We machine security equipment in small batches and sell it through dealers to police and airport bomb squads.
The squads ask for a manipulator arm on a tripod, so that one operator can pick up a suspect object from a distance and see what is being gripped.

1. Volume: 100 a year.
2. Distance: at full reach, at least 3.3 m between the operator's hands and the object.
3. Reach: 2.7 m ahead of the tripod's centre at floor level, and objects up to 3 m high.
4. Grip: hold 20 kg, take objects up to 220 mm across, and squeeze with at least 250 N.
5. Effort: pushing with no more than 250 N, the operator lifts 4.5 kg at full reach, and the full 20 kg at 1.2 m from the tripod's centre.
6. Turning: the gripped object turns about the arm's length without limit, half a turn in 10 s. The jaws close from fully open in 25 s.
7. Power failure: the object is neither dropped nor turned.
8. Letting go: the empty arm stays at its angle and the stand doesn't tip, whichever way the arm points.
9. Picture: the jaws are seen in daylight and darkness on a screen near the operator, with an outlet for a second screen.
10. Supply: the squads already charge 12 V, 20 Ah sealed lead batteries of 181 x 77 x 167 mm and 5.8 kg. One must last five hours with the picture always on and the powered movements running a third of the time.
11. Transport: 35 kg at most in all, no packed piece longer than 1.5 m, put together without tools. Once standing, it rolls on smooth floors and can be parked.
12. Weather: works in rain.
13. Service: a dealer replaces a damaged length of arm, or the whole gripping end, with hand tools.
14. Our shop: we cut, mill and turn metal. We have no moulds or casting patterns, and two people assemble.

**Design reasoning**

## Twenty kilograms at three metres

The arm needs about 3.2 m ahead of its pivot and 1 m behind it. At 3.24 m, 20 kg makes 20 x 9.81 x 3.24 = 636 N m. With 250 N on a grip 0.975 m behind the pivot, the operator makes 244 N m. He therefore can't lift 20 kg at full reach, and the brief doesn't ask for it. The arm has to shorten for heavy objects.

Two cases size the structure: for the pole and the dolly arms, 20 kg forced up at full reach all the same; for the brake, the empty arm left alone.

| Choice | Taken | Alternative, and why it loses |
|---|---|---|
| Lifting | Operator presses on the tail | A motor at the pivot leaves the stand to resist tipping. With its edge at 0.33 m, it needs 20 x (3.24 - 0.33) / 0.33 = 176 kg at its centre |
| Battery | Hung 1.09 m behind the pivot | On the stand, the 9 kg box no longer gives 96 N m of balance. The empty arm's 73 N m grows to 169, its centre of mass lies 0.52 m out, and it falls |
| Pole | Carbon fibre | A 6061-T6 tube of the same size yields at 276 MPa; the worst case is 305 |
| Jaws | Parallel links | Jaws on single pivots would swing 39 degrees each between shut and 250 mm, and squeeze a large object out |

## A pole that shortens

The pole is 38 mm outside, with a 32 mm bore at the pivot. The payload alone gives 636 N m / 2,680 mm³ = 237 MPa there. The front's own weight brings an estimated 305 MPa, to be proof-tested. The bore widens to 34 and 35 mm toward the claw.

Two adjustments bring the load closer:

- The pole slides back 385 mm in its saddle. The grip is then 1.36 m behind the pivot, and the arm nearly balances. 250 x 1.36 / (9.81 x 2.86) = 12 kg.
- The elbow bends 90 degrees. The load hangs 1.8 - 0.385 = 1.42 m out, and 20 kg needs 278 / 1.36 = 204 N.

The elbow locks on two steel discs with 48 face teeth, so every 7.5 degrees. With 12 kg on a straight forearm it carries about 222 N m, or 10.6 kN at the teeth's 21 mm radius. Their flanks push the discs apart with about 4.2 kN at a friction of 0.15. With 20 kg on a straight, level forearm the teeth need 6.3 kN. The 92 mm lever, pulled with 150 N, would clamp with only 13.8 / (0.2 x 0.012) = 5.8 kN if it rubbed on the cheek, so a needle thrust bearing sits under it, as on the tilt brake. That about halves the 0.2, for some 11 kN, to be proof-tested; until then that pose is not for use.

## Letting go of the empty arm

Straight and level, the empty arm is nose-heavy by an estimated 73 N m. The tilt brake has two linings at a mean radius of 31 mm, pressed by disc springs with 7.7 kN: 2 x 0.4 x 7.7 x 31 = 191 N m dry, and 143 at a wet friction of 0.3. A lever sets the springs. Their force runs from the shaft through the pressure plates and saddle, not through the head's cheeks. The lever has to be slackened for lifting and set again before the arm is let go: left holding just 73 N m, the brake would bring 4.5 kg at full reach to (143 + 73 + 73) / 0.975 = 296 N. The squads are still to be asked whether setting it by hand will do; if not, the brake must close by itself when the grip is released.

The castors stand at 660 mm, so the lines between them pass the centre at 330 mm, or 300 if two trail inward. At 513 mm, almost under the feet, that would be 227, and the empty arm would tip the stand in two poses:

- Straight and level, its centre of mass lies 73 / (33 x 9.81) = 0.23 m out, and 0.24 on that narrower stand, with 31 kg in all.
- With the pole slid back, the boom 45 degrees up and the forearm folded up over it, the arm pulls backward. Slid back and level, it is tail-heavy by 3 N m. Forearm and claw, an estimated 5.8 kg centred 0.93 m past the elbow, add 53 when folded up, and 53 more through their height; the height of the rest adds 12. That makes (3 + 53 + 53 + 12) x 0.707 = 86 N m, or 0.27 m.

The longer dolly arms bend. With 20 kg forced up at full reach, the operator presses with (636 + 73) / 0.975 = 727 N. With load and stand, 1,250 N rest on three castors, each up to 187 mm outside its foot: 78 N m. At the holes near the hub that is 313 MPa, and the 25 x 10 mm bar yields at 355; a bar 20 mm wide would see 470. Arms and hub plates are to be proof-tested with the pole. The price is a stand about 1.2 m wide.

## Claw and wrist

The grip motor gives 3 N m to a 3 mm lead screw at 35% efficiency: 2π x 3 x 0.35 / 0.003 = 2,200 N on a crosshead. Two pull links turn this into at least 310 N at each pad over the whole opening. Holding 20 kg then takes a friction of 196 / 620 = 0.32. At that efficiency the screw can't be driven backward, so the grip needs no brake.

For roll, 2.5 N m x 69/19 x 0.94 = 8.5 N m. That turns 20 kg held 43 mm off the axis. Two 30 x 47 mm bearings stand 52 mm apart, and the load puts 2.3 kN on the front one. A slip ring lets the claw turn endlessly. The motor's power-off brake is worth 0.03 x 264 x 69/19 = 29 N m at the claw, but the pinion is held by one M4 set screw, which is the weaker link.

## Pieces for a hundred a year

| Pieces | Material | Process, and what it asks |
|---|---|---|
| Pole tubes | Carbon fibre | Bought and cut; all ends but the tail bonded to metal |
| Couplers, saddle, elbow blocks, wrist housing | 6061-T6 | Milled; inside corners fit the cutter |
| Head | 6061-T6 | Turned, then slotted and bored |
| Spigots, spindle, levelling ball | 7075-T6 | Turned |
| Claw plates, long links | 7075-T6, 2 and 3 mm | Laser cut, seats reamed; flat shapes |
| Leg blocks, saddle liners | PA12 | Nylon powder printing; no mould, pockets are free |
| Leg tubes | 6061-T6 | Sawn |
| Tooth discs | 42CrMo4 | Turned and milled, pre-hardened |
| Roll wheel, pinion | 7075-T6, C45 | Hobbed |
| Battery box | DC01 | Laser cut, folded, welded |
| Dolly arms | S355 | Sawn flat bar |

Motors, bearings, slip ring, disc springs, castors, camera, monitor and levers are bought.

## Wires through a pole that comes apart

A 6 mm harness runs inside the tubes. At both couplers and the wrist, plug and socket mate as the sections are pushed together. A key pin enters its groove 24 mm before home, and each plug floats 0.8 mm to find its socket. The forearm has one connector joined by hand, with a coil of slack. The driver board hangs under the battery box's lid. The monitor sits on the saddle, and the control box has a video outlet.

## Putting it together

The dolly is unfolded and pinned, and the tripod's feet are clamped in it. The pivot section is laid in the saddle under its cap and clamped right forward, with the tilt brake on. Rear section, main section, forearm, battery box and wrist follow in that order, held by latches, hand levers and knurled screws. Hung on before the front, the battery box's 96 N m would tip the stand. After the forearm, only the wrist and claw are missing, an estimated 4.9 kg at 2.86 m or 137 N m. The arm is then tail-heavy by 137 - 73 = 64 N m, and 64 / (28 x 9.81) = 0.23 m lies inside the 0.30 m edge. It comes apart in the opposite order, with the pole first clamped right forward again. Left back, it would be tail-heavy by 3 + 4.9 x 9.81 x 2.475 = 122 N m once the wrist is off, or 0.44 m, and tip the stand. In the workshop, the links and screw drive go between the claw plates before the upper plate closes.

## Check against the brief

| Need | Verdict |
|---|---|
| 3.3 m from the hands | Met: 3.7 m from the hand on the switches, 4.1 m from the grip |
| 2.7 m at the floor; 3 m high | Met: about 3.0 m; 3.5 m at 45 degrees |
| 20 kg, 220 mm, 250 N | Opening and force met: 250 mm, 310 N. 20 kg to be proof-tested |
| 4.5 kg at full reach | Met with the tilt brake slack: (244 - 73) / (9.81 x 3.24) = 5.4 kg |
| 20 kg at 1.2 m | Met with the tilt brake slack: 204 N at 1.42 m. From the floor, with the pole 10 degrees nose-up, 240 N at 1.63 m |
| Half turn in 10 s, closing in 25 s | Met, with 20 kg held within 43 mm of the axis: 180 / 25 = 7.2 s; 39 / 2.1 = 19 s |
| Power failure | Grip met; roll to be tested at the set screw |
| Empty arm let go | Met on level ground only if the tilt lever is set first; with it slack, the arm drops. Set: at worst an estimated 86 N m against the brake's 143 when wet, and 86 / (33 x 9.81) = 0.27 m, inside the 0.30 m edge |
| Picture | Infrared camera, monitor and outlet fitted; view in daylight and darkness to be tested |
| Five hours | Met: (0.75 + 3.45 / 3) x 5 = 9.5 Ah of 20 |
| 35 kg | Estimated 33 kg, against our own budget of 27.2; to be weighed |
| 1.5 m, no tools, rolling | Met: longest piece 1.28 m; braked castors |
| Rain | To be tested |
| Service | Met: sections and wrist come off by hand. The monitor's cord is soldered into the pivot section, so those two are exchanged together |
| 100 a year, our shop | Processes met: no moulds or patterns; work other than cutting, milling and turning is sent out. Assembly hours for two people are to be worked out |

The stand has no ballast and needs level ground: with the pole back and the forearm folded up over a raised boom, a slope of about 2 degrees can tip it backward. This stays open until the squads say how level their floors are; if they slope, the elbow needs a stop against that fold, or the stand needs ballast. A loaded arm must never be let go. The grip motor's lead is soldered to the end switches, so changing that motor alone takes a soldering iron.

design.py (build123d, millimetres) builds the pieces and their assembly, and ends with product, the parts list, where each made piece names the folder of its shop programs. Its other words: bodies: what moves as one, the first standing still; joins: how the copies of a body hold; joints: a tree, each at 0 in the pose drawn; stops: copies that meet at the end of a range; loops: pins that close a linkage; couples: gears, screws, belts and cables; followers: pushed along until they touch; springs: their two ends; cables: drawn only; order: each copy with the way it comes from, and how far; show: about six seconds of the product at work; yearly: how many are made in a year; spec: the ratings, loads, sizes and flows of such a product; drives: what moves each axis; tools: tool points with their payload; unit: two parts of one bought reducer or screw. Part 1 of 5:

FILE: design.py
"""Bomb disposal manipulator: a carbon pole with an electric claw, on a tripod and dolly."""

import math
from functools import cache

from build123d import *


# ---- Pose and main axes
TRIPOD_TURN, TILT, BEND, ROLL, LINK_ANGLE = -52, 16.5, 52.5, 12, -13.5
CASTOR_TURNS = (220, -70, 124)
TILT_Z, BOOM_UP, BOOM_L, FOREARM_L, TAIL_L = 1222, 68, 1800, 920, 1090
TILT_SWING, ELBOW_SWING, JAW_OPEN = 45, 90, 250

# ---- Fits
BOND = 0.2  # on the diameter, for epoxy
RUN = 0.04  # off a shaft that turns or slides
SLIDE_IN = 0.2  # on a bore that a carbon tube is pushed into by hand
PRESS = 0.015  # on a link pin's seat, to which hard anodising adds 0.025
COATED_RUN = 0.07  # off a journal that is then hard anodised
TIGHT = 0.03  # off a seat that a dowel is pressed into
SLIP = 0.03  # on a seat that a dowel slides in
LEAD = 0.5  # lead-in chamfer
BREAK = 0.3  # chamfer on the edges of thin plates
PITCH = {2: 0.4, 2.5: 0.45, 3: 0.5, 4: 0.7, 5: 0.8, 6: 1, 8: 1.25, 10: 1.5, 12: 1.75}
CLEAR = {2: 2.4, 3: 3.4, 4: 4.5, 5: 5.5, 6: 6.6, 8: 9, 10: 11}

# ---- Dolly
CASTOR_R, CASTOR_H, CASTOR_TRAIL, WHEEL_D, CASTOR_NECK, CASTOR_STEM, CASTOR_NUT = 660, 100, 30, 75, 10, 20, 8.4
ARM_Z, ARM_W, ARM_H, ARM_FROM, ARM_TO, ARM_EDGE, ARM_PLAY = 126, 25, 10, 16, 681, 1, 0.5
ARM_BOLTS, HUB_SLEEVE, HUB_T, HUB_NOSE, HUB_KNOB = (28, 54), 10, 4, 100, 92
LOCK_BAR, LOCK_PIN_L = (26, 6), 24  # width and thickness
HOLDER_W, HOLDER_TO, HOLDER_BASE, HOLDER_SKIRT, HOLDER_TOP, CUP_HALF, POST_R, POST_L = 34, 534, 4, 2, 156, 16, 408, 12
HOLDER_SCREWS = [(438, 0), (466, 0)]
FOOT_BALL, FOOT_NECK, FOOT_SCREW_UP, FOOT_SCREW_L = 24, 32, 6, 100

# ---- Legs; stations are measured down the leg from its hinge
HINGE_R, HINGE_Z, LEG_ANGLE, LEG_L = 48, 1122, 25, 1076
TWIN_D, TWIN_WALL, LOWER_D, LEG_WALL, OUTER_Y, INNER_Y = 14, 1.5, 18, 1.5, 35, 18.5
BLOCK_T, BLOCK_W, CLAMP_W, SOCKET_DEEP, BLOCK_WALL = 22, 89.6, 60, 28, 3.5
HEAD_END, CROTCH, LUG_W = 52, 23, 40
SLIDER_AT, SLIDER_L, BAR_AT, BAR_W, BAR_T = 56, 54, 13.5, 22, 10
GUIDE_AT, GUIDE_L, CLAMP_AT, CLAMP_L, CLAMP_BOSS = 517, 30, 553, 50, 26
LOWER_AT, FOOT_PLUG, PLUG_HEAD, GUIDE_BOSS = 535, 30, (20, 3), 27
NUT_PLATE, LOWER_NUT_X, UPPER_NUT_X, SHOE_X = (16, 24, 6), 19, -1.5, (5, 12.5)  # plate nuts, the faces that they bear on, and the shoe
SPREADER_L, SPREADER_T, SPREADER_H, SPREADER_IN, SPIDER_R, SPIDER_T, FORK_W = 232, 8, 11, 25, 22, 14, 20
CROWN_T, CROWN_FLAT, CROWN_CORNER, CROWN_BORE = 30, 35, 50, 62
HINGE_D, HINGE_L, HINGE_WASHER = 8, 90, (6.4, 12, 1.6)  # one shoulder screw through each leg head and its lug

# ---- Head; the bowl is the 75 mm video standard
BALL_R, BALL_Z, BALL_TOP, BOWL_D, BOWL_T, BOWL_WALL, BOWL_MOUTH, BOWL_SCREW_R = 37.5, 1166, -14, 94, 12, 5.5, 36, 41
CUP_D, CUP_FOOT, BOWL_BAND, THRUST = 50, -52, 50, (10.1, 24, 4)  # the ball bears from BOWL_BAND degrees up
WAIST_D, WAIST_BLEND, BULB_R, BULB_DROP, CHEEK_OUT = 62, 8, 53, 8, 45  # the bulb's centre lies under the tilt axis
PAN_H, PAN_DISC_T, POST_D, PAN_LOCK_Z, PAN_LOCK_L = 20, 1.5, 25, 6, 25
DRUM_D, SKIRT = 44, 10
PAN_BUSH, PAN_FLANGE, PAN_CAP_T, PAN_SCREW_R, PAN_WELL = (28, 10), (35, 1.5), 5, 7.5, 35.8
PAN_SHIM, PAN_PLAY = 0.5, 0.03  # DIN 988, picked in 0.05 steps to leave this play
TONGUE_W, TONGUE_R, TILT_SHAFT, STOP_R, STOP_PIN, FORK_FLOOR, PRESSURE_R = 20, 38, 12, 19, 10, -40, 47
DRAG_T, DRAG_BORE, DRAG_D, PRESSURE_T, FLOAT, PUSH_SLEEVE, SHAFT_FLANGE, KEEPER_R = 1.5, 54, 70, 6, 0.5, 22, (38, 3), 15  # the tilt brake
BRAKE_SPRING, SPRING_FITTED, SPRING_SEAT_D, SPRING_PILOT, SPRING_COLLAR_T = (22.4, 45, 2.5), 2.75, 28, 2.2, 6  # DIN 2093 A 45, 3.5 high when free
LEVER, TILT_LEVER, LEVER_WASHER = (92, 25, 36), (80, 20, 16), (10.5, 25, 4)  # reach, hub and height
SADDLE_L, SADDLE_D, SADDLE_TOP, CAP_W, SADDLE_SCREW_X, EAR_AT, EAR_T, SLIT = 2 * TONGUE_R, 54, 34, 30, 18, 39, 22, 2
LINER_D, SLIDE_KEY, KEY_DROP, KEY_PLAY = 42, (12, 5), 20.5, 0.3  # the key's strip, and its middle under the pole's axis
STALK_X, STALK_D, STALK_H, STALK_FLAT, STALK_SHOULDER = 6, 16, 98, 8, 24
BRACKET_H, BRACKET_HEEL = 18, 25  # the heel meets the stalk's shoulder
STOP_D, STOP_L = 46, 20  # sleeve behind the saddle
MONITOR, MONITOR_LEAN, MONITOR_OFF, MONITOR_UP, MONITOR_SCREW_Y, MONITOR_EDGE = (32, 190, 168), 15, 20, 8, 24, 2

# ---- Pole
TUBE_D, TUBE_BORE, MAIN_BORE, FORE_BORE = 38, 32, 34, 35  # the wall thins toward the claw
COUPLER_X, COUPLER_L, COUPLER_W, COUPLER_H, EDGE = (-760, 180), 190, 46, 48, 3
SPIGOT_D, SPIGOT_BORE, SPIGOT_L, COLLAR_D, COLLAR_L, TAIL_IN = 36, 23, 80, 44, 24, 80
SPIGOT_TAIL, SPIGOT_WAIST, MAIN_WAIST, SPIGOT_LAND, ROOT_R = 100, 16, 22, 30, 2
WRIST_TAIL, WRIST_WAIST = 64, 29
KEY_LEVER = (63, 16, 13)  # reach, width and height of the flat lever on the rear coupler
COUPLER_WALL_X, PANEL_T, KEY_X, KEY_DEEP, INSERT_SCREW_X = 100, 3, 34, 4, 96
KEY_PIN, KEY_PIN_IN, KEY_LEAD, CATCH, CATCH_X, CATCH_DROP = (5, 8), 3, 24, (6, 24), -15, 35  # a key enters KEY_LEAD before its section is home
CLAMP_LUG, LUG_DROP, LUG_WIDE, CLAMP_SCREW_X, SAW_D, SAW_AT = (118, 168), 40, 26, (131, 155), 80, (138, -54)
LATCH_PIN, LATCH_T, LATCH_TAIL, LATCH_BACK, LATCH_SPRING_X = (14, -32), 10, 48, 2.5, 34
RING_D, RING_L, STRAP_X, COLLAR_T, COLLAR_WALL, EAR_W, EAR_OUT = 44, 22, -432, 18, 5, 18, 8
CONTROL_X, CONTROL, CONTROL_WALL, CONTROL_FLOOR, LID_T, TOGGLE_AT, VIDEO_Z = 530, (52, 48, 48), 3, 22, 3, (0, 10), 35
GASKET_T, GASKET_FITTED = 2, 1.6
TUBE_SLOT, SLOT_X = (22, 9), 2  # the leads' way from the tube into the control box
GUARD = (18, 11, 16, 1)  # length, half width, height, sheet
GRIP_X, GRIP_L, GRIP_D, GRIP_BORE = 905, 140, 45, 37
GROMMET_D, LATCH_SPRING = 7, (6.2, 0.7)  # springs: outside, wire
TAIL_CAP, TAIL_D, TAIL_LUG, HANG_DROP, TAIL_BOLT_X = (-35, 25), 48, 23, 34, -22  # cross bolt
VIDEO_D, SUPPLY_D, GX_PLAY = 16, 20, 0.5  # aviation connectors GX16, M16x1, and GX20, M20x1
PUSH_D, PUSH_FLATS, PUSH_NOSE, PLUG_FLANGE, SOCKET_FLANGE = 15, 13.5, 12, 5, 2  # fixed plug and socket of size 2B, M15x1
PLUG_BODY, SOCKET_BODY, PUSH_KEY, POTTING = 10, 16, (1.5, 0.7), (12, 6)
PUSH_PLATE, PUSH_SCREW_R, CLOSE_M3 = (34, 2), 14.2, 3.1
PLUG_FLOAT, FLOAT_SCREW = 0.8, (4, 2.5)  # each way; the shoulder of DIN 923 M3

# ---- Battery box
BOX, BOX_T, LID_DROP, LID_SCREW, HANGER_H, HANGER_T = (192, 220, 156), 1.5, 26, (60, -17), 28, 3
BOX_LID_T, LID_PLAY, HANGER_W, HANGER_FOOT, HANGER_SCREW = 2, 0.2, 44, 30, (13, 30)  # the powder coats fill the lid's play
BATTERY, FOAM_T, FOAM_PAD, PANEL_X = (77, 181, 167), 25, (60, 77), 68  # the battery lies on its side, under the board
PANEL_HOLES = {"gland": (58, 12.4), "switch": (-58, 12.4), "fuse": (-88, 12.4), "jack": (88, 8.4)}
BOARD, BOARD_X, BOARD_GAP, BOARD_HOLE_IN = (70, 38, 1.6), 60, 5, 4
PLUGS = {"supply": (28, -2), "boom": (9, 13), "grip": (-1, -14.5), "roll": (13, -14.5)}  # sockets on the board

# ---- Elbow
CLEVIS_L, CLEVIS_NOSE, CLEVIS_W, ELBOW_H, ELBOW_R, CHEEK_IN, ELBOW_EDGE, KNOB_X = 140, 24, 56, 50, 24, 20, 1, -46
TONGUE_L, TONGUE_SHOULDER, TONGUE_BLOCK, WAY_W, WAY_END = 185, 35, (46, 58), 9, 33
ELBOW_RING, ELBOW_WALL, ELBOW_CORNER = 14, 2.5, 8.5  # each block is pocketed from the far side, and holds its tube in two rings
BOLT_D, BOLT_HEAD, RELEASE, ELBOW_SPRING = 12, (22, 18), 2.2, (18, 1.6)
ELBOW_THRUST = (12.1, 26, 8)  # needle thrust bearing under the elbow's lever
WAY_HOLE, CLEVIS_WALL = 16, 8  # a sealing grommet closes each tube toward the open cable way
FERRULE_L, FERRULE_BORE, FERRULE_LAND, KNOB_L, KNOB_HOLE = 120, 32, (30, 22), 16, 5.2  # in the forearm tube; the land, a bore and a length, takes the knob
INLINE_X, INLINE_D, INLINE_L, INLINE_CUPS = -187, 19, 74, 15  # the middle of the harness's connector, GX16, in the forearm, and from there to its solder cups
DISC_T, DISC_TEETH, DISC_CREST, DISC_RING, DISC_BORE, DISC_PIN_R, DISC_PINS = 6, 48, 0.8, 18, 19, 14, 6

# ---- Wrist; z runs toward the jaws from the cover's face
WRIST_D, FLANGE_D, COVER_T, FLANGE_T, WRIST_END, LOBE_D, FLANGE_SCREW_R = 80, 132, 6, 4, -100, 43, 55
BACK_T, BOSS_D, BOSS_L, WRIST_COLLAR, WRIST_KEY, WRIST_LATCH = 20, 47, 62, 8, 33, 10
BACK_FLOOR, SOCKET_WALL_T, WRIST_NOSE, INDEX_PIN, CONNECTOR, CONNECTOR_Y = 5, 4, 44, 5, (20, 7.5, 10), (-24.5, 12, -14.5)
BACK_R, BACK_ANGLES, WRIST_POCKET = 31.75, (-30, 50, 130, 210), (12.4, 40)  # pockets: width and angle
GEAR_ROOM, FLANK_HOLE, FLANK_AT = 76, 13, (22.5, -26)
MODULE, WHEEL_TEETH, PINION_TEETH, WHEEL_Z, WHEEL_W, BACKLASH = 1, 69, 19, -7, 10, 0.08
WHEEL_HOLE, WHEEL_HOLES = 8, (26, 12)  # lightening holes
GEAR_FLOOR, ROLL_MOTOR_Z, ROLL_BEARING, ROLL_BEARING_Z = -24, -28, (30, 47, 9), (-36, -88)
SEAL, SPINDLE_END, SPINDLE_BORE, CARRIER_WEB, SLIP_RING, SLIP_SHAFT = (35, 52, 7), -92, 20, (-95, -98), (22, 20), 8
SHIM = (37, 46.9, 0.5)  # DIN 988, picked in 0.1 steps to take up the bearings' play
HUB_D, HUB_Z, NECK_FLANGE, HUB_SCREW_R, CAMERA_LEAD_Z = 76, (5, 19), 6, 31.5, 10.5
MOTOR_D, MOTOR_BOSS, MOTOR_PCD, MOTOR_SHAFT, MOTOR_FLAT, MOTOR_OUT = 36, 22, 28, 8, 7, 20  # 36 mm planetary gear motor
GEARBOX_L, ROLL_CAN, GRIP_CAN, BRAKE = 44, 28, 57, (26, 14)  # the brake is on the roll motor's rear
NECK_D, NECK_BORE, NECK_Z, GRIP_MOTOR_Z, NECK_FRONT_BORE, PILOT_D, PILOT_L = 50, 47, (16, 216), 181, 34, 36, 5
NECK_SCREW, NECK_SINK, WIRE_R, WIRE_HOLE = (18.4, 10.6), (7.5, 4.5), 20.8, 4.2
COUPLING_D, COUPLING_Z, TANG_W, TANG_L = 20, (184, 211.5), 5, 9
CAMERA_D, CAMERA_L, CAMERA_AT, CAMERA_DIP, YOKE_FOOT, YOKE_T, YOKE_W, YOKE_SCREW, CAMERA_COLLAR_T = 58, 86, (42, 110), 8, 60, 2, 20, 7, 12
CAMERA_GLAND, CAMERA_LEAD_D, LEAD_LOOP = (16, 14), 4, 20  # the gland's height over the camera's axis, and its length
CLIP_AT, CLIP_W, CLIP_T, CLIP_GAP, CLIP_BEND = (-3, 26), 10, 1.2, 0.2, 1  # nylon P-clip for the lead; its screw stands off the middle of the yoke's far leg, and over its foot
CLIP_REACH, CLIP_END, CLIP_HOLE, CLIP_WASHER = 10, 15, 4.4, (4.3, 9, 0.8)  # from the lead's axis to the screw and to the band's ends

# ---- Claw; x runs toward the jaws from the cover's face
PLATE_T, GAP, SCREW_DEEP, BUSH_L = 2, 32, 10, 3
PLATE_OUTLINE = [(216, 44), (318, 154), (347, 154), (347, 62), (371, 54)]
LABEL, LABEL_X = (84, 166, 0.5), 295
WINDOW, WINDOW_Y = (72, 46), 35  # lightening windows, under the rating plate
INNER_PIN, PIN_STEP, LINK_L, LINK_W, LINK_T, PULL_AT = (302, 107), (24, 33), 190, 22, 3, 77
PIN_D, PIN_SEAT, PIN_COLLAR, BUSH_D, LINK_IN = 6, 7, 10, 8, 11.85
PIN_CLIP, PIN_CLIP_MOUTH, PIN_GROOVE_W, PIN_LAND = (5, 11, 0.7), 4.1, 0.8, 2  # E-clip DIN 6799 5, its groove
PIN_SHIM, PIN_PLAY = (BUSH_D + SLIP, 14, BUSH_L - PLATE_T), 0.3  # DIN 988 ring round a bush's free end, and the play between it and the clip
PIN_CLIP_Z = GAP / 2 + BUSH_L + PIN_PLAY
PIN_GROOVE_Z = (PIN_CLIP_Z + PIN_CLIP[2] - PIN_GROOVE_W, PIN_CLIP_Z + PIN_CLIP[2])
PULL_L, PULL_W, PULL_T, PULL_PIN_L, CROSS_PIN_Y = 100, 16, 10, 30, 47
REAR_X, FRONT_X, BLOCK_HALF = (216, 243), (357, 371), 52
REAR_SCREWS, FRONT_SCREW = [(227, 28), (229, 44)], (364, 19)
SCREW_BEARING, SCREW_BEARING_X, ROD_D, ROD_Y, ROD_IN = (10, 26, 8), 222, 8, 28.5, 8
CROSS_X, CROSS_H, CROSS_HALF, NUT_D, NUT_SCREW_Y, SCREW_D, SCREW_LEAD = (-12, 8), 28, 54, 20, 15, 14, 3
SCREW_WASHER, ROD_STOP = (10, 16, 1), (8.2, 12, 30)
RAMP_L, RAMP_ANGLE, SWITCH_OFF, SWITCH_REACH = 6, 30, 14.4, 5.8  # from a switch's holes to the crosshead's end, and to a ramp's top when it trips
SWITCH_HOLES, SWITCH_T, SWITCH_TAG, SWITCH_SET = 9.5, 6.4, (8, 9.3), 0.7  # SWITCH_SET: how far each way it can be set
SWITCH_HINGE, SWITCH_LIFT, SWITCH_SWING = (-8.6, 7.6), 12.5, 10.5  # its roller lever
PAD_SQUEEZE = 2  # both pads together, when the inner switch has tripped
FINGER_OUTLINE = [(-17, -21), (90, -21), (90, -10), (31, 46), (14, 44), (-17, 2)]
CORE_INSIDE, FINGER_SCREWS, PAD = [(38, 39.4), (38, 27), (5, -16.5), (-17, -16.5)], [(16 + 30 * k, -15) for k in range(3)], (104, 38, 8)
CORE_WINDOW, CORE_BAY = [(14, -10), (85, -10), (44, 29)], (20, 15)  # bays between the screws

ADD, CUT = Mode.ADD, Mode.SUBTRACT
TOP, END, SIDE = Plane.XY, Plane.YZ, Plane.XZ  # SIDE's normal points to -y
MIDDLE = ((0, 0),)


def sin(angle):
    return math.sin(math.radians(angle))


def cos(angle):
    return math.cos(math.radians(angle))


def circle(r, count, start=0):
    return [(r * cos(start + 360 * k / count), r * sin(start + 360 * k / count)) for k in range(count)]


def pair(x, y):
    return [(x, y), (x, -y)]


def four(x, y):
    return pair(x, y) + pair(-x, y)


def crosshead_x(angle):
    """Where the crosshead's pins stand when the links stand at this angle."""
    return INNER_PIN[0] + PULL_AT * cos(angle) - math.sqrt(PULL_L**2 - (INNER_PIN[1] + PULL_AT * sin(angle) - CROSS_PIN_Y) ** 2)


def link_angle(opening):
    return math.degrees(math.asin((opening / 2 + PAD[2] - FINGER_OUTLINE[0][1] - INNER_PIN[1]) / LINK_L))


# ---- Sizes that follow
HUB_BOLTS, LOCK_PINS = [(ARM_BOLTS[0], 0), *circle(ARM_BOLTS[1], 3)], circle(ARM_BOLTS[0], 3)[1:]
ARM_TOP = ARM_Z + ARM_H / 2
FOOT_R, FOOT_Z = HINGE_R + LEG_L * sin(LEG_ANGLE), HINGE_Z - LEG_L * cos(LEG_ANGLE)
OUTER_AT, INNER_AT = HEAD_END - SOCKET_DEEP, SLIDER_AT + SLIDER_L - SOCKET_DEEP
OUTER_L, INNER_L, LOWER_L = GUIDE_AT + SOCKET_DEEP - 2 - OUTER_AT, CLAMP_AT + SOCKET_DEEP - INNER_AT, LEG_L - FOOT_NECK - LOWER_AT
KNEE = GUIDE_AT + GUIDE_L / 2
KNEE_R, KNEE_Z = HINGE_R + KNEE * sin(LEG_ANGLE) - SPREADER_IN * cos(LEG_ANGLE), HINGE_Z - KNEE * cos(LEG_ANGLE) - SPREADER_IN * sin(LEG_ANGLE)
SPREADER_RISE = math.degrees(math.acos((KNEE_R - SPIDER_R) / SPREADER_L))
SPIDER_Z = KNEE_Z + SPREADER_L * sin(SPREADER_RISE)
BOWL_FOOT = HINGE_Z + CROWN_T / 2 - BALL_Z
PAN_Z, POST_H, PAN_SCREWS = BALL_Z + BALL_TOP + PAN_DISC_T, PAN_DISC_T + PAN_H + PAN_FLANGE[1] + PAN_PLAY + PAN_SHIM, circle(PAN_SCREW_R, 3)
BRAKE_Y = TONGUE_W / 2 + DRAG_T + PRESSURE_T
HEAD_FOOT, CHEEK_Y = PAN_Z - TILT_Z, BRAKE_Y + FLOAT
SLEEVE_END, SADDLE_SCREWS = CHEEK_OUT + 2 * FLOAT + SHAFT_FLANGE[1], pair(SADDLE_SCREW_X, EAR_AT)
SPRINGS_END = SLEEVE_END + 2 * SPRING_FITTED
COLLAR_END, KEYWAY_FLOOR = SPRINGS_END + SPRING_COLLAR_T, BOOM_UP - KEY_DROP - SLIDE_KEY[1] / 2 - FLOAT
BRANCH_X, BALANCE = (SADDLE_L + STOP_L) / 2, -STRAP_X - (COLLAR_T + SADDLE_L) / 2
PUSH_GAP, PUSH_SCREWS = PLUG_FLANGE + 0.5 + SOCKET_FLANGE, circle(PUSH_SCREW_R, 2)
PUSH_STACK = PUSH_GAP + 2 * PUSH_PLATE[1]  # from a spigot's end to the face that carries its socket
LID_Z, LID_SCREWS = CONTROL[2] + GASKET_FITTED, four(CONTROL[0] / 2 - 5, CONTROL[1] / 2 - 5)
CONTROL_SCREWS = [(s * CONTROL[0] / 4, -TUBE_D / 2 - COLLAR_WALL - EAR_OUT - 1) for s in (1, -1)]
BOARD_HOLES = four(BOARD[0] / 2 - BOARD_HOLE_IN, BOARD[1] / 2 - BOARD_HOLE_IN)
CLEVIS_SEAT, TONGUE_SEAT = -ELBOW_H / 2 - CLEVIS_WALL, TONGUE_SHOULDER + CLEVIS_WALL
CLEVIS_POCKET, TONGUE_POCKET = (ELBOW_RING - CLEVIS_L, KNOB_X - 6), (TONGUE_SEAT + ELBOW_RING, TONGUE_L - ELBOW_RING)
FORK_NEAR, FORK_FAR = RELEASE - CHEEK_IN, CHEEK_IN - 2 * DISC_T
WAY_Y = (FORK_NEAR + FORK_FAR) / 2
DISC_SLOPE = math.tan(math.pi / 2 / DISC_TEETH) / math.tan(math.radians(30))
GEAR_CENTRES = MODULE * (WHEEL_TEETH + PINION_TEETH) / 2
MOTOR_AT, MOTOR_HOLES, COVER_SCREWS = [(0, -GEAR_CENTRES)], circle(MOTOR_PCD / 2, 4, 45), circle(FLANGE_SCREW_R, 6)
BOSS_END, BACK_SCREWS = WRIST_END - BACK_T - BOSS_L, [(BACK_R * cos(a), BACK_R * sin(a)) for a in BACK_ANGLES]
POCKET_ANGLES = [(a + b) / 2 for a, b in zip(BACK_ANGLES, BACK_ANGLES[1:])]
SOCKET_WALL, HUB_SCREWS = BOSS_END + WRIST_NOSE + PUSH_STACK - PUSH_PLATE[1], circle(HUB_SCREW_R, 6)
YOKE_HALF, CLIP_H = CAMERA_D / 2 + 2 + YOKE_T, 2 * CLIP_T + CLIP_GAP
CLIP_X, CLIP_Y, CLIP_Z = -YOKE_HALF - CLIP_T - CAMERA_LEAD_D / 2, YOKE_FOOT + CLIP_AT[1], CAMERA_AT[0] + CLIP_AT[0] - CLIP_REACH  # the lead's axis in its clip
OUTER_PIN = (INNER_PIN[0] + PIN_STEP[0], INNER_PIN[1] + PIN_STEP[1])
CROSS_AT, CROSS_SHUT, CROSS_OPEN = crosshead_x(LINK_ANGLE), crosshead_x(link_angle(-PAD_SQUEEZE)), crosshead_x(link_angle(JAW_OPEN))
SCREW_SHOULDER, SWITCH_Y = SCREW_BEARING_X + 2 * SCREW_BEARING[2] + SCREW_WASHER[2], CROSS_HALF + SWITCH_OFF
SWITCH_X = (round(CROSS_SHUT + CROSS_X[0] + RAMP_L + SWITCH_REACH, 1), round(CROSS_OPEN + CROSS_X[1] - RAMP_L - SWITCH_REACH, 1))
SWITCH_SCREWS = [(x + s * SWITCH_HOLES / 2, SWITCH_Y) for x in SWITCH_X for s in (-1, 1)]
PLATE_SCREWS = [p for x, y in (*REAR_SCREWS, FRONT_SCREW) for p in pair(x, y)]


# ---- Features
def rod(d, z0, z1, at=MIDDLE, plane=TOP, mode=ADD):
    with Locations(*[plane.location * Pos(x, y, (z0 + z1) / 2) for x, y in at]):
        Cylinder(d / 2, abs(z1 - z0), mode=mode)


def cone(d0, z0, d1, z1, at=MIDDLE, plane=TOP, mode=ADD):
    with Locations(*[plane.location * Pos(x, y, (z0 + z1) / 2) for x, y in at]):
        Cone(*((d0 / 2, d1 / 2) if z0 < z1 else (d1 / 2, d0 / 2)), abs(z1 - z0), mode=mode)


def block(x0, x1, y0, y1, z0, z1, mode=ADD):
    with Locations(((x0 + x1) / 2, (y0 + y1) / 2, (z0 + z1) / 2)):
        Box(abs(x1 - x0), abs(y1 - y0), abs(z1 - z0), mode=mode)


def hole(d, mouth, floor, at=MIDDLE, plane=TOP, lead=0):
    """A hole from its mouth to its floor, with a lead-in or countersink of that depth."""
    rod(d, mouth, floor, at, plane, CUT)
    if lead:
        cone(d + 2 * lead, mouth, d, mouth + math.copysign(lead, floor - mouth), at, plane, CUT)


def tapped(d, mouth, floor, at=MIDDLE, plane=TOP):
    """A blind thread, with 2.5 pitches of core hole under it."""
    hole(d, mouth, floor, at, plane)
    hole(d - PITCH[d], floor, floor + math.copysign(2.5 * PITCH[d], floor - mouth), at, plane)


def countersunk(d, mouth, floor, at=MIDDLE, plane=TOP):
    hole(CLEAR[d], mouth, floor, at, plane, lead=(2.24 * d - CLEAR[d]) / 2)


def shaft(d, shoulder, tip, lead=LEAD):
    """A round step along z whose tip has a lead-in."""
    edge = tip - math.copysign(lead, tip - shoulder)
    rod(d, shoulder, edge)
    cone(d, edge, d - 2 * lead, tip)


def rim(part, d, z):
    """The part's round edge of this diameter at this height."""
    return [e for e in part.edges().filter_by(GeomType.CIRCLE) if abs(e.radius - d / 2) < 0.01 and abs(e.arc_center.Z - z) < 0.01]


def corners(sketch, *points):
    """The sketch's vertices nearest to these points."""
    return [min(sketch.vertices(), key=lambda v: math.dist((v.X, v.Y), p)) for p in points]


def outline(points, radius=0, at=None):
    """A flat face through points; its corners, or those in at, are rounded."""
    with BuildSketch(mode=Mode.PRIVATE) as face:
        area = sum(a[0] * b[1] - b[0] * a[1] for a, b in zip(points, [*points[1:], points[0]]))
        Polygon(*(points if area > 0 else points[::-1]), align=None)
        if radius:
            fillet(corners(face, *at) if at else face.vertices(), radius)
    return face.sketch


def rectangle(width, height, radius=0):
    return outline(mirrored([(width / 2, height / 2), (-width / 2, height / 2)]), radius)


def pad(face, z0, z1, plane=TOP, mode=ADD):
    extrude(plane.offset(z0) * face, amount=z1 - z0, dir=plane.z_dir, mode=mode)


def hexagon(flats, z0, z1, mode=ADD, plane=TOP):
    pad(outline(circle(flats / 2 / cos(30), 6)), z0, z1, plane, mode)


def mirrored(points):
    return [*points, *[(x, -y) for x, y in points[::-1]]]


def two_flats(d, flats):
    with BuildSketch(mode=Mode.PRIVATE) as face:
        Circle(d / 2)
        Rectangle(2 * d, flats, mode=Mode.INTERSECT)
    return face.sketch


def chamfered_bar(w, h, edge=EDGE):
    return outline([(x * s, y * s) for s in (1, -1) for x, y in ((w / 2, edge - h / 2), (w / 2, h / 2 - edge), (w / 2 - edge, h / 2), (edge - w / 2, h / 2))])


def egg(big, small):
    """Two circles about the spindle and the roll motor, joined by their tangents."""
    lean = math.degrees(math.asin((big - small) / 2 / GEAR_CENTRES))
    upper, lower = (big / 2 * cos(lean), -big / 2 * sin(lean)), (small / 2 * cos(lean), -GEAR_CENTRES - small / 2 * sin(lean))
    with BuildSketch(mode=Mode.PRIVATE) as face:
        with BuildLine():
            ThreePointArc(upper, (0, big / 2), (-upper[0], upper[1]))
            Line((-upper[0], upper[1]), (-lower[0], lower[1]))
            ThreePointArc((-lower[0], lower[1]), (0, -GEAR_CENTRES - small / 2), lower)
            Line(lower, upper)
        make_face()
    return face.sketch


def involute_teeth(teeth):
    """Module 1, 20 degrees; a tooth points along +x."""
    pitch = MODULE * teeth / 2
    base, root, tip = pitch * cos(20), pitch - 1.25 * MODULE, pitch + MODULE
    roll = lambda r: math.tan(a := math.acos(min(base / r, 1))) - a
    half = lambda r: (math.pi * MODULE / 2 - BACKLASH) / (2 * pitch) + roll(pitch) - roll(r)
    edges = []
    for k in range(teeth):
        at = lambda r, s, n=k: (r * math.cos(2 * math.pi * n / teeth + s * half(r)), r * math.sin(2 * math.pi * n / teeth + s * half(r)))
        edges += [Edge.make_three_point_arc(at(root, -1), at(pitch, -1), at(tip, -1)), Edge.make_line(at(tip, -1), at(tip, 1)),
                  Edge.make_three_point_arc(at(tip, 1), at(pitch, 1), at(root, 1)), Edge.make_line(at(root, 1), at(root, -1, k + 1))]
    return Face(Wire(edges))


@cache
def make_sleeve(bore, d, length):
    """A plain tube, bush, washer or spring, from z = 0."""
    with BuildPart() as sleeve:
        rod(d, 0, length)
        hole(bore, 0, length)
    return sleeve.part


# ---- Dolly
def make_hub_plate():
    with BuildPart() as plate:
        with BuildSketch():
            lobe = ARM_BOLTS[1] + 12
            tips = [(lobe * cos(120) + s * 22 * sin(120), lobe * sin(120) - s * 22 * cos(120)) for s in (1, -1)]
            add(outline(mirrored([(HUB_NOSE + 20, 20), *tips]), 10))
        extrude(amount=HUB_T)
        hole(CLEAR[6], 0, HUB_T, HUB_BOLTS)
        hole(HUB_SLEEVE + 0.2, 0, HUB_T, LOCK_PINS)
        hole(5, 0, HUB_T, [(HUB_KNOB, 0)])
    return plate.part


def make_lock_bar():
    """Its two pins hold the folding arms open; lifted out, it lets them swing alongside the fixed arm."""
    (width, t), (x, y) = LOCK_BAR, LOCK_PINS[0]
    with BuildPart() as bar:
        pad(outline(mirrored([(HUB_KNOB + 14, width / 2), (8, width / 2), (x + 8, y + 10), (x - 10, y + 10)]), 6), 0, t)
        hole(11, 0, t, [(r, 0) for r in ARM_BOLTS])
        hole(CLEAR[5], 0, t, [(HUB_KNOB, 0)])
        hole(HUB_SLEEVE - TIGHT, t, 0, LOCK_PINS, lead=LEAD)
    return bar.part


def make_dolly_arm():
    """Flat steel bar, from the hub to the castor."""
    with BuildPart() as arm:
        pad(rectangle(ARM_W, ARM_H, ARM_EDGE), ARM_FROM, ARM_TO, END)
        hole(HUB_SLEEVE + 0.1, -ARM_H, ARM_H, [(r, 0) for r in ARM_BOLTS])
        hole(6, -ARM_H, ARM_H, [(HUB_KNOB, 0)])  # for the tip of the hub's knob
        hole(5, -ARM_H, ARM_H, HOLDER_SCREWS)
        hole(10, -ARM_H, ARM_H, [(CASTOR_R, 0)])
    return arm.part


def make_foot_holder():
    """It straddles the arm: a low cup for the foot, and a post for the clamp screw."""
    low, base, post, cup, screw = ARM_TOP - HOLDER_SKIRT, ARM_TOP + HOLDER_BASE, POST_R + POST_L, FOOT_R - CUP_HALF, FOOT_Z + FOOT_SCREW_UP
    with BuildPart() as holder:
        points = [(POST_R, low), (HOLDER_TO, low), (HOLDER_TO, base), (FOOT_R + CUP_HALF, HOLDER_TOP), (cup, HOLDER_TOP), (cup, base), (post, base), (post, screw + 8), (POST_R, screw + 8)]
        with BuildSketch(SIDE) as side:
            add(outline(points, 6.5, points[5:7]))
            fillet(corners(side, *points[2:4], *points[7:]), 2)
        extrude(amount=HOLDER_W / 2, both=True)
        block(POST_R, HOLDER_TO, -(ARM_W + ARM_PLAY) / 2, (ARM_W + ARM_PLAY) / 2, low, ARM_TOP, CUT)
        hole(FOOT_BALL + 0.2, HOLDER_TOP, FOOT_Z - FOOT_BALL / 2, [(FOOT_R, 0)], lead=LEAD)
        hole(CLEAR[5], base, ARM_TOP, HOLDER_SCREWS)
        hole(8, POST_R, post, [(0, screw)], END)
        block(cup, FOOT_R, -4.5, 4.5, screw - 4.5, HOLDER_TOP, CUT)
    return holder.part


# ---- Legs: z runs up the leg, x outward
def make_foot():
    with BuildPart() as foot:
        Sphere(FOOT_BALL / 2)
        rod(10, 0, FOOT_NECK - 6)
        rod(LOWER_D, FOOT_NECK - 6, FOOT_NECK)
        shaft(LOWER_D - 2 * LEG_WALL - BOND, FOOT_NECK, FOOT_NECK + FOOT_PLUG)
        block(-FOOT_BALL, FOOT_BALL, -FOOT_BALL, FOOT_BALL, -FOOT_BALL, -FOOT_BALL / 2 + 0.2, CUT)
    return foot.part


def make_outer_tube():
    return make_sleeve(TWIN_D - 2 * TWIN_WALL, TWIN_D, OUTER_L)


def make_inner_tube():
    return make_sleeve(TWIN_D - 2 * TWIN_WALL, TWIN_D, INNER_L)


def make_lower_tube():
    return make_sleeve(LOWER_D - 2 * LEG_WALL, LOWER_D, LOWER_L)


def make_leg_head():
    with BuildPart() as head:
        block(-BLOCK_T / 2, BLOCK_T / 2, -BLOCK_W / 2, BLOCK_W / 2, -HEAD_END, 0)
        rod(BLOCK_T, -BLOCK_W / 2, BLOCK_W / 2, plane=SIDE)
        block(-BLOCK_T, BLOCK_T, -LUG_W / 2 - 0.2, LUG_W / 2 + 0.2, -CROTCH, BLOCK_T, CUT)
        pad(outline([(-22, -CROTCH - 8), (22, -CROTCH - 8), (22, -HEAD_END + 6), (-22, -HEAD_END + 6)], 6.5), BLOCK_T / 2, -BLOCK_T / 2, END, CUT)
        with BuildSketch(END.offset(-BLOCK_T / 2)):  # pockets in the lugs
            with Locations(*[(s * (LUG_W + BLOCK_W) / 4, -(OUTER_AT + 4) / 2) for s in (1, -1)]):
                RectangleRounded((BLOCK_W - LUG_W) / 2 - 2 * BLOCK_WALL, OUTER_AT - 4 - 2 * BLOCK_WALL, 3)
        extrude(amount=BLOCK_T - BLOCK_WALL, mode=CUT)
        hole(HINGE_D + 0.1, -BLOCK_W, BLOCK_W, plane=SIDE)
        hole(TWIN_D + BOND, -HEAD_END, -OUTER_AT, pair(0, OUTER_Y), lead=LEAD)
    return head.part


def make_leg_slider():
    with BuildPart() as slider:
        with BuildSketch():
            RectangleRounded(BLOCK_T, BLOCK_W, 9)
        extrude(amount=-SLIDER_L)
        block(TWIN_D / 2 - 1.5, BLOCK_T, -BLOCK_W, BLOCK_W, -BAR_AT - BAR_W / 2 - 0.2, -BAR_AT + BAR_W / 2 + 0.2, CUT)
        hole(TWIN_D + BOND, -SLIDER_L, 0, pair(0, OUTER_Y), lead=LEAD)
        hole(TWIN_D + BOND, -SLIDER_L, SOCKET_DEEP - SLIDER_L, pair(0, INNER_Y), lead=LEAD)
        hole(LOWER_D + 0.4, -SLIDER_L, SOCKET_DEEP - SLIDER_L)
        with BuildSketch():  # pockets
            with Locations(*pair(-2.5, INNER_Y + 2)):
                RectangleRounded(11, 8, 2)
        extrude(amount=SOCKET_DEEP + BLOCK_WALL - SLIDER_L, mode=CUT)
        hole(CLEAR[8], -BLOCK_T, BLOCK_T, [(0, -BAR_AT)], END)
        pad(Pos(0, -BAR_AT) * rectangle(NUT_PLATE[1] + 0.4, NUT_PLATE[0] + 0.4), -BLOCK_T / 2, UPPER_NUT_X, END, CUT)
    return slider.part


def make_clamp_bar():
    with BuildPart() as bar:
        with BuildSketch():
            RectangleRounded(BAR_W, BLOCK_W - 6, 3)
        extrude(amount=BAR_T)
        hole(8.5, 0, BAR_T)
    return bar.part


def make_leg_guide():
    fork = -SPREADER_IN - 8
    with BuildPart() as guide:
        with BuildSketch() as plan:
            RectangleRounded(BLOCK_T, BLOCK_W, 9)
            with Locations((fork / 2, 0)):
                Rectangle(-fork, FORK_W)
            fillet(corners(plan, *pair(-BLOCK_T / 2, FORK_W / 2)), 6.5)
            Circle(GUIDE_BOSS / 2)
            with Locations((fork, 0)):
                SlotOverall(2 * (-fork - GUIDE_BOSS / 2 - 1), SPREADER_T + 0.4, mode=CUT)
        extrude(amount=-GUIDE_L)
        hole(TWIN_D + BOND, 0, 2 - SOCKET_DEEP, pair(0, OUTER_Y), lead=LEAD)
        hole(TWIN_D + BOND, 0, -GUIDE_L, pair(0, INNER_Y), lead=LEAD)
        hole(PLUG_HEAD[0] + 0.6, 0, -GUIDE_L)
        hole(5 - TIGHT, -FORK_W, FORK_W, [(-SPREADER_IN, -GUIDE_L / 2)], SIDE)
    return guide.part


def make_leg_clamp():
    with BuildPart() as clamp:
        with BuildSketch():
            RectangleRounded(BLOCK_T + 3, CLAMP_W, 11)
        extrude(amount=-CLAMP_L)
        pad(Pos(0, -CLAMP_L / 2) * rectangle(NUT_PLATE[0] + 12, NUT_PLATE[1] + 12, 6), 0, CLAMP_BOSS, END)
        chamfer(clamp.edges().group_by(Axis.X)[-1], 3)
        hole(TWIN_D + BOND, 0, -SOCKET_DEEP, pair(0, INNER_Y), lead=LEAD)
        hole(TWIN_D + BOND, -CLAMP_L, -SOCKET_DEEP - BLOCK_WALL, pair(0, INNER_Y))
        hole(LOWER_D + 0.4, 0, -CLAMP_L, lead=LEAD)
        hole(CLEAR[8], 0, CLAMP_BOSS, [(0, -CLAMP_L / 2)], END)
        pad(Pos(0, -CLAMP_L / 2) * rectangle(NUT_PLATE[0] + 0.4, NUT_PLATE[1] + 0.4), 0, LOWER_NUT_X, END, CUT)
    return clamp.part


def make_leg_shoe():
    """Spreads the lower knob's push over the tube."""
    with BuildPart() as shoe:
        block(*SHOE_X, -NUT_PLATE[0] / 2, NUT_PLATE[0] / 2, -NUT_PLATE[1] / 2, NUT_PLATE[1] / 2)
        hole(LOWER_D, -NUT_PLATE[1], NUT_PLATE[1])
    return shoe.part


def make_knob_nut():
    """A plate, so that the nylon behind it bears 6 MPa and doesn't creep."""
    with BuildPart() as nut:
        pad(rectangle(*NUT_PLATE[:2], 1), 0, NUT_PLATE[2])
        hole(8, 0, NUT_PLATE[2])
    return nut.part


def make_spreader_arm():
    with BuildPart() as arm:
        with BuildSketch():
            with Locations((SPREADER_L / 2, 0)):
                SlotCenterToCenter(SPREADER_L, SPREADER_H + 2)
        extrude(amount=SPREADER_T / 2, both=True)
        hole(5.1, -SPREADER_T, SPREADER_T, [(0, 0), (SPREADER_L, 0)])
    return arm.part


def make_spreader_hub():
    tip = SPIDER_R + 8
    with BuildPart() as hub:
        with BuildSketch() as plan:
            with PolarLocations(tip / 2, 3):
                Rectangle(tip, FORK_W)
            fillet(corners(plan, *circle(FORK_W / 2 / sin(60), 3, 60)), 6.5)
            with PolarLocations(tip, 3):
                SlotOverall(2 * (tip - SPIDER_R + 12), SPREADER_T + 0.4, mode=CUT)
        extrude(amount=SPIDER_T / 2, both=True)
        for k in range(3):
            hole(5 - TIGHT, -FORK_W / 2, FORK_W / 2, [(SPIDER_R, 0)], SIDE.rotated((0, 0, 120 * k)))
    return hub.part


def make_crown():
    lug, flank = HINGE_R + BLOCK_T / 2, (CROWN_CORNER - CROWN_FLAT * cos(60)) / sin(60)
    third = [(CROWN_FLAT, -flank), (CROWN_FLAT, -LUG_W / 2), (lug, -LUG_W / 2), (lug, LUG_W / 2), (CROWN_FLAT, LUG_W / 2), (CROWN_FLAT, flank)]
    points = [(x * cos(a) - y * sin(a), x * sin(a) + y * cos(a)) for a in (0, 120, 240) for x, y in third]
    with BuildPart() as crown:
        with BuildSketch() as plan:
            add(outline(points, 4, [p for k, p in enumerate(points) if k % 6 not in (1, 4)]))
            with Locations(*[Rot(0, 0, a) * Pos(CROWN_FLAT + 1.5, s * (LUG_W / 2 + 3)) for a in (0, 120, 240) for s in (1, -1)]):
                Circle(4.3, mode=CUT)  # corner relief
        extrude(amount=CROWN_T / 2, both=True)
        hole(CROWN_BORE, CROWN_T / 2, -CROWN_T / 2, lead=LEAD)
        tapped(4, CROWN_T / 2, CROWN_T / 2 - 12, circle(BOWL_SCREW_R, 3, 60))
        for k in range(3):
            hole(HINGE_D, -LUG_W / 2, LUG_W / 2, [(HINGE_R, 0)], SIDE.rotated((0, 0, 120 * k)), LEAD)
    return crown.part


# ---- Head; bowl, ball and cup are built about the ball's centre
def make_bowl():
    """The ball wedges in a band at the rim. 6 N m on the lever and its greased stud give 7.9 kN: it holds 250 N m dry and 160 wet, more than the tilt brake."""
    with BuildPart() as relief:
        Sphere(BALL_R + 1)
        rod(2 * BALL_R * sin(BOWL_BAND), 0, -BOWL_D, mode=Mode.INTERSECT)
    with BuildPart() as bowl:
        Sphere(BALL_R + BOWL_WALL)
        rod(CROWN_BORE - 0.1, BOWL_FOOT, -BALL_R - BOWL_WALL, mode=Mode.INTERSECT)
        shaft(BOWL_D, BOWL_FOOT, BOWL_FOOT + BOWL_T, 1)
        Sphere(BALL_R, mode=CUT)
        add(relief.part, mode=CUT)
        hole(BOWL_MOUTH, 0, -BOWL_D)
        countersunk(4, BOWL_FOOT + BOWL_T, BOWL_FOOT, circle(BOWL_SCREW_R, 3, 60))
    return bowl.part

def make_level_ball():
    with BuildPart() as ball:
        Sphere(BALL_R)
        rod(2 * BALL_R + 2, BALL_TOP - 2.5, 2 - BALL_R, mode=Mode.INTERSECT)
        cone(2 * math.sqrt(BALL_R**2 - (BALL_TOP - 2.5) ** 2), BALL_TOP - 2.5, WAIST_D, BALL_TOP)
        shaft(DRUM_D, BALL_TOP, BALL_TOP + PAN_DISC_T + SKIRT - 0.5)
        shaft(POST_D - RUN, BALL_TOP, BALL_TOP + POST_H)
        tapped(5, BALL_TOP + POST_H, BALL_TOP + POST_H - 13, PAN_SCREWS)
        tapped(10, 2 - BALL_R, 19 - BALL_R)
    return ball.part


def make_bowl_cup():
    with BuildPart() as cup:
        shaft(CUP_D, -BALL_R + 5, CUP_FOOT, 5)
        Sphere(BALL_R + BOWL_WALL, mode=CUT)
        block(-CUP_D, CUP_D, -CUP_D, CUP_D, 0, 1.5 - BALL_R, CUT)
        hole(CLEAR[10], 0, CUP_FOOT)
    return cup.part


def make_pan_disc():
    return make_sleeve(DRUM_D + 0.5, WAIST_D - 1, PAN_DISC_T)


def head_bulb():
    """The head's round form, about the tilt axis: a bulb on a narrow waist, bored for the pan bearing."""
    with BuildPart(mode=Mode.PRIVATE) as bulb:
        with Locations((0, 0, -BULB_DROP)):
            Sphere(BULB_R)
        shaft(WAIST_D, -BULB_DROP, HEAD_FOOT)
        fillet(rim(bulb, WAIST_D, -BULB_DROP - math.sqrt(BULB_R**2 - (WAIST_D / 2) ** 2)), WAIST_BLEND)
        hole(DRUM_D + 1.2, HEAD_FOOT, HEAD_FOOT + SKIRT, lead=LEAD)
        hole(PAN_WELL, BULB_R, HEAD_FOOT + PAN_H)
        hole(PAN_BUSH[0], HEAD_FOOT + PAN_H, HEAD_FOOT + SKIRT, lead=1)
    return bulb.part


def make_head_body():
    """The boom's moment presses it on the disc in front and the bush's flange against the cap behind, with 1.7 kN. The pan lock bears on the drum inside its waist."""
    with BuildPart() as head:
        add(head_bulb())
        block(-BULB_R, BULB_R, -CHEEK_Y, CHEEK_Y, FORK_FLOOR, BULB_R, CUT)
        for s in (1, -1):
            block(-BULB_R, BULB_R, s * CHEEK_OUT, s * (BULB_R + 1), -BULB_R, BULB_R, CUT)
            hole(PUSH_SLEEVE, s * CHEEK_OUT, 0, plane=SIDE, lead=LEAD)
            hole(STOP_PIN + SLIP, s * CHEEK_OUT, 0, [(0, -STOP_R)], SIDE, LEAD)
        tapped(4, CHEEK_OUT, CHEEK_OUT - 9, [(0, KEEPER_R)], SIDE)
        hole(6, WAIST_D / 2, 0, [(0, HEAD_FOOT + PAN_LOCK_Z)], END)
    return head.part


def make_pan_cap():
    with BuildPart() as top:
        rod(PAN_FLANGE[0] - 1, 0, PAN_CAP_T)
        countersunk(5, PAN_CAP_T, 0, PAN_SCREWS)
    return top.part


def make_tilt_disc():
    """Brake lining. 6 N m on the lever and its greased thread set the disc springs to 7.7 kN: the pair holds 190 N m dry (friction 0.4) and 140 wet (0.3)."""
    return make_sleeve(DRAG_BORE, DRAG_D, DRAG_T)


def make_pressure_plate():
    """Carries a lining. It slides on shaft and stop pin, so that none of the lever's force goes into the cheeks, and its rim fills out the bulb."""
    with BuildPart() as plate:
        rod(2 * PRESSURE_R, 0, PRESSURE_T, [(0, -BULB_DROP)])
        block(-BULB_R, BULB_R, FORK_FLOOR + 1, -2 * BULB_R, 0, PRESSURE_T, CUT)
        hole(TILT_SHAFT + SLIP, 0, PRESSURE_T)
        hole(STOP_PIN + SLIP, 0, PRESSURE_T, [(0, -STOP_R)])
    return plate.part


def make_push_sleeve():
    """Slides in the far cheek, from the inner disc spring, which it centres, to the pressure plate."""
    flange = SLEEVE_END - SHAFT_FLANGE[1]
    with BuildPart() as sleeve:
        shaft(PUSH_SLEEVE, SLEEVE_END, SLEEVE_END + SPRING_PILOT)
        rod(SPRING_SEAT_D, flange, SLEEVE_END)
        shaft(PUSH_SLEEVE - RUN, flange, BRAKE_Y)
        hole(TILT_SHAFT + SLIP, BRAKE_Y, SLEEVE_END + SPRING_PILOT, lead=LEAD)
    return sleeve.part


def make_spring_collar():
    """Centres the outer disc spring and backs the thrust bearing."""
    with BuildPart() as collar:
        shaft(PUSH_SLEEVE, 0, -SPRING_PILOT)
        rod(SPRING_SEAT_D, 0, SPRING_COLLAR_T)
        hole(TILT_SHAFT + SLIP, -SPRING_PILOT, SPRING_COLLAR_T, lead=LEAD)
    return collar.part


def make_tilt_shaft():
    """Its shoulder backs the near pressure plate; a screw through the flange keeps it from turning."""
    with BuildPart() as pin:
        shaft(SHAFT_FLANGE[0], -CHEEK_OUT, -CHEEK_OUT - SHAFT_FLANGE[1], 1)
        shaft(PUSH_SLEEVE - RUN, -CHEEK_OUT, -BRAKE_Y)
        shaft(TILT_SHAFT - RUN, -BRAKE_Y, COLLAR_END - 5)
        rod(7.8, COLLAR_END - 5, COLLAR_END - 1)
        shaft(10, COLLAR_END - 1, COLLAR_END + THRUST[2] + LEVER_WASHER[2] + TILT_LEVER[2] - 1, 1)
        hole(CLEAR[4], -CHEEK_OUT, -CHEEK_OUT - SHAFT_FLANGE[1], [(0, KEEPER_R)])
    return pin.part


def saddle_half(side):
    """The section of the cap (1) or of the saddle with its tongue (-1), about the tilt axis."""
    width, reach = (CAP_W, SADDLE_TOP) if side > 0 else (TONGUE_W, BOOM_UP + TONGUE_R)
    with BuildSketch(mode=Mode.PRIVATE) as face:
        Circle(SADDLE_D / 2)
        Rectangle(2 * EAR_AT + 18, EAR_T)
        with Locations((0, side * reach / 2)):
            Rectangle(width, reach)
        split(bisect_by=Plane((0, side * SLIT / 2), z_dir=(0, side, 0)))
        fillet([v for v in face.vertices() if abs(math.hypot(v.X, v.Y) - SADDLE_D / 2) < 0.01 and side * v.Y > SLIT], 9.5)
        Circle(LINER_D / 2, mode=CUT)
    return Pos(0, BOOM_UP) * face.sketch


def make_saddle():
    """With the boom level. The pole lies in its liners, keyed against turning, and lifts out when the cap is off."""
    slot = STOP_PIN + 0.4
    with BuildPart() as saddle:
        pad(saddle_half(-1), -SADDLE_L / 2, SADDLE_L / 2, END)
        with BuildSketch(SIDE):
            with Locations((0, BOOM_UP)):
                SlotCenterToCenter(2 * BOOM_UP, 2 * TONGUE_R, 90)
        extrude(amount=2 * EAR_AT, both=True, mode=Mode.INTERSECT)
        with BuildSketch(SIDE):
            end = TILT_SWING - math.degrees(0.2 / STOP_R)
            SlotArc(Edge.make_three_point_arc((-STOP_R * sin(end), -STOP_R * cos(end)), (0, -STOP_R), (STOP_R * sin(end), -STOP_R * cos(end))), slot)
        extrude(amount=TONGUE_W, both=True, mode=CUT)
        pad(rectangle(2 * SADDLE_L, SLIDE_KEY[0] + KEY_PLAY), KEYWAY_FLOOR, BOOM_UP, mode=CUT)
        hole(TILT_SHAFT + 2, -TONGUE_W / 2, TONGUE_W / 2, plane=SIDE, lead=LEAD)
        hole(8, BOOM_UP, BOOM_UP - EAR_T, SADDLE_SCREWS)
    return saddle.part


def make_saddle_cap():
    with BuildPart() as top:
        pad(saddle_half(1), -SADDLE_L / 2, SADDLE_L / 2, END)
        hole(CLEAR[8], BOOM_UP + EAR_T, BOOM_UP, SADDLE_SCREWS)
        hole(8, BOOM_UP + SADDLE_TOP, BOOM_UP, [(STALK_X, 0)])
    return top.part


def make_saddle_liner():
    """A quarter of the bore. It spreads the boom's moment over the carbon at 5 MPa, and its ends are eased so that no edge bears."""
    with BuildPart() as liner:
        rod(LINER_D - RUN, -SADDLE_L / 2, SADDLE_L / 2, plane=END)
        for s in (1, -1):
            hole(TUBE_D + 0.1, s * SADDLE_L / 2, 0, plane=END)
            cone(TUBE_D + 1.5, s * SADDLE_L / 2, TUBE_D + 0.1, s * (SADDLE_L / 2 - 4), plane=END, mode=CUT)
        block(-SADDLE_L, SADDLE_L, SLIDE_KEY[0] / 2 + KEY_PLAY, LINER_D, SLIT / 2, LINER_D, Mode.INTERSECT)
    return liner.part


def make_slide_key():
    """Bonded under the pivot tube from stop to stop; it keeps the pole from turning, with the knobs slack too."""
    with BuildPart() as key:
        Box(BALANCE + SADDLE_L, *SLIDE_KEY)
        hole(TUBE_D + BOND, -BALANCE, BALANCE, [(0, KEY_DROP)], END)
    return key.part


def make_monitor_stalk():
    with BuildPart() as stalk:
        shaft(STALK_D, 0, STALK_H + 9, 1)
        rod(6.2, 0, -2.5)
        shaft(8, -2.5, -11, 1)
        for s in (1, -1):
            block(-STALK_D, STALK_D, s * STALK_FLAT / 2, s * STALK_D, STALK_H - STALK_SHOULDER, STALK_H + 9, CUT)
        hole(CLEAR[5], -STALK_D, STALK_D, [(0, STALK_H)], SIDE)
    return stalk.part


def make_monitor_bracket():
    face, lug, wing = MONITOR_OFF - 5, STALK_FLAT / 2, MONITOR_SCREW_Y + 8
    with BuildPart() as bracket:
        points = [(MONITOR_OFF, -wing), (MONITOR_OFF, wing), (face, wing), (face, lug + 10), (-BRACKET_HEEL, lug + 10), (-BRACKET_HEEL, lug), (face, lug), (face, -wing)]
        pad(outline(points, 4.2, [points[3], points[6]]), -BRACKET_H / 2, BRACKET_H / 2)
        hole(5, -wing, wing, plane=SIDE)
        hole(CLEAR[4], MONITOR_OFF, face, [(s * MONITOR_SCREW_Y, 0) for s in (1, -1)], END)
    return bracket.part
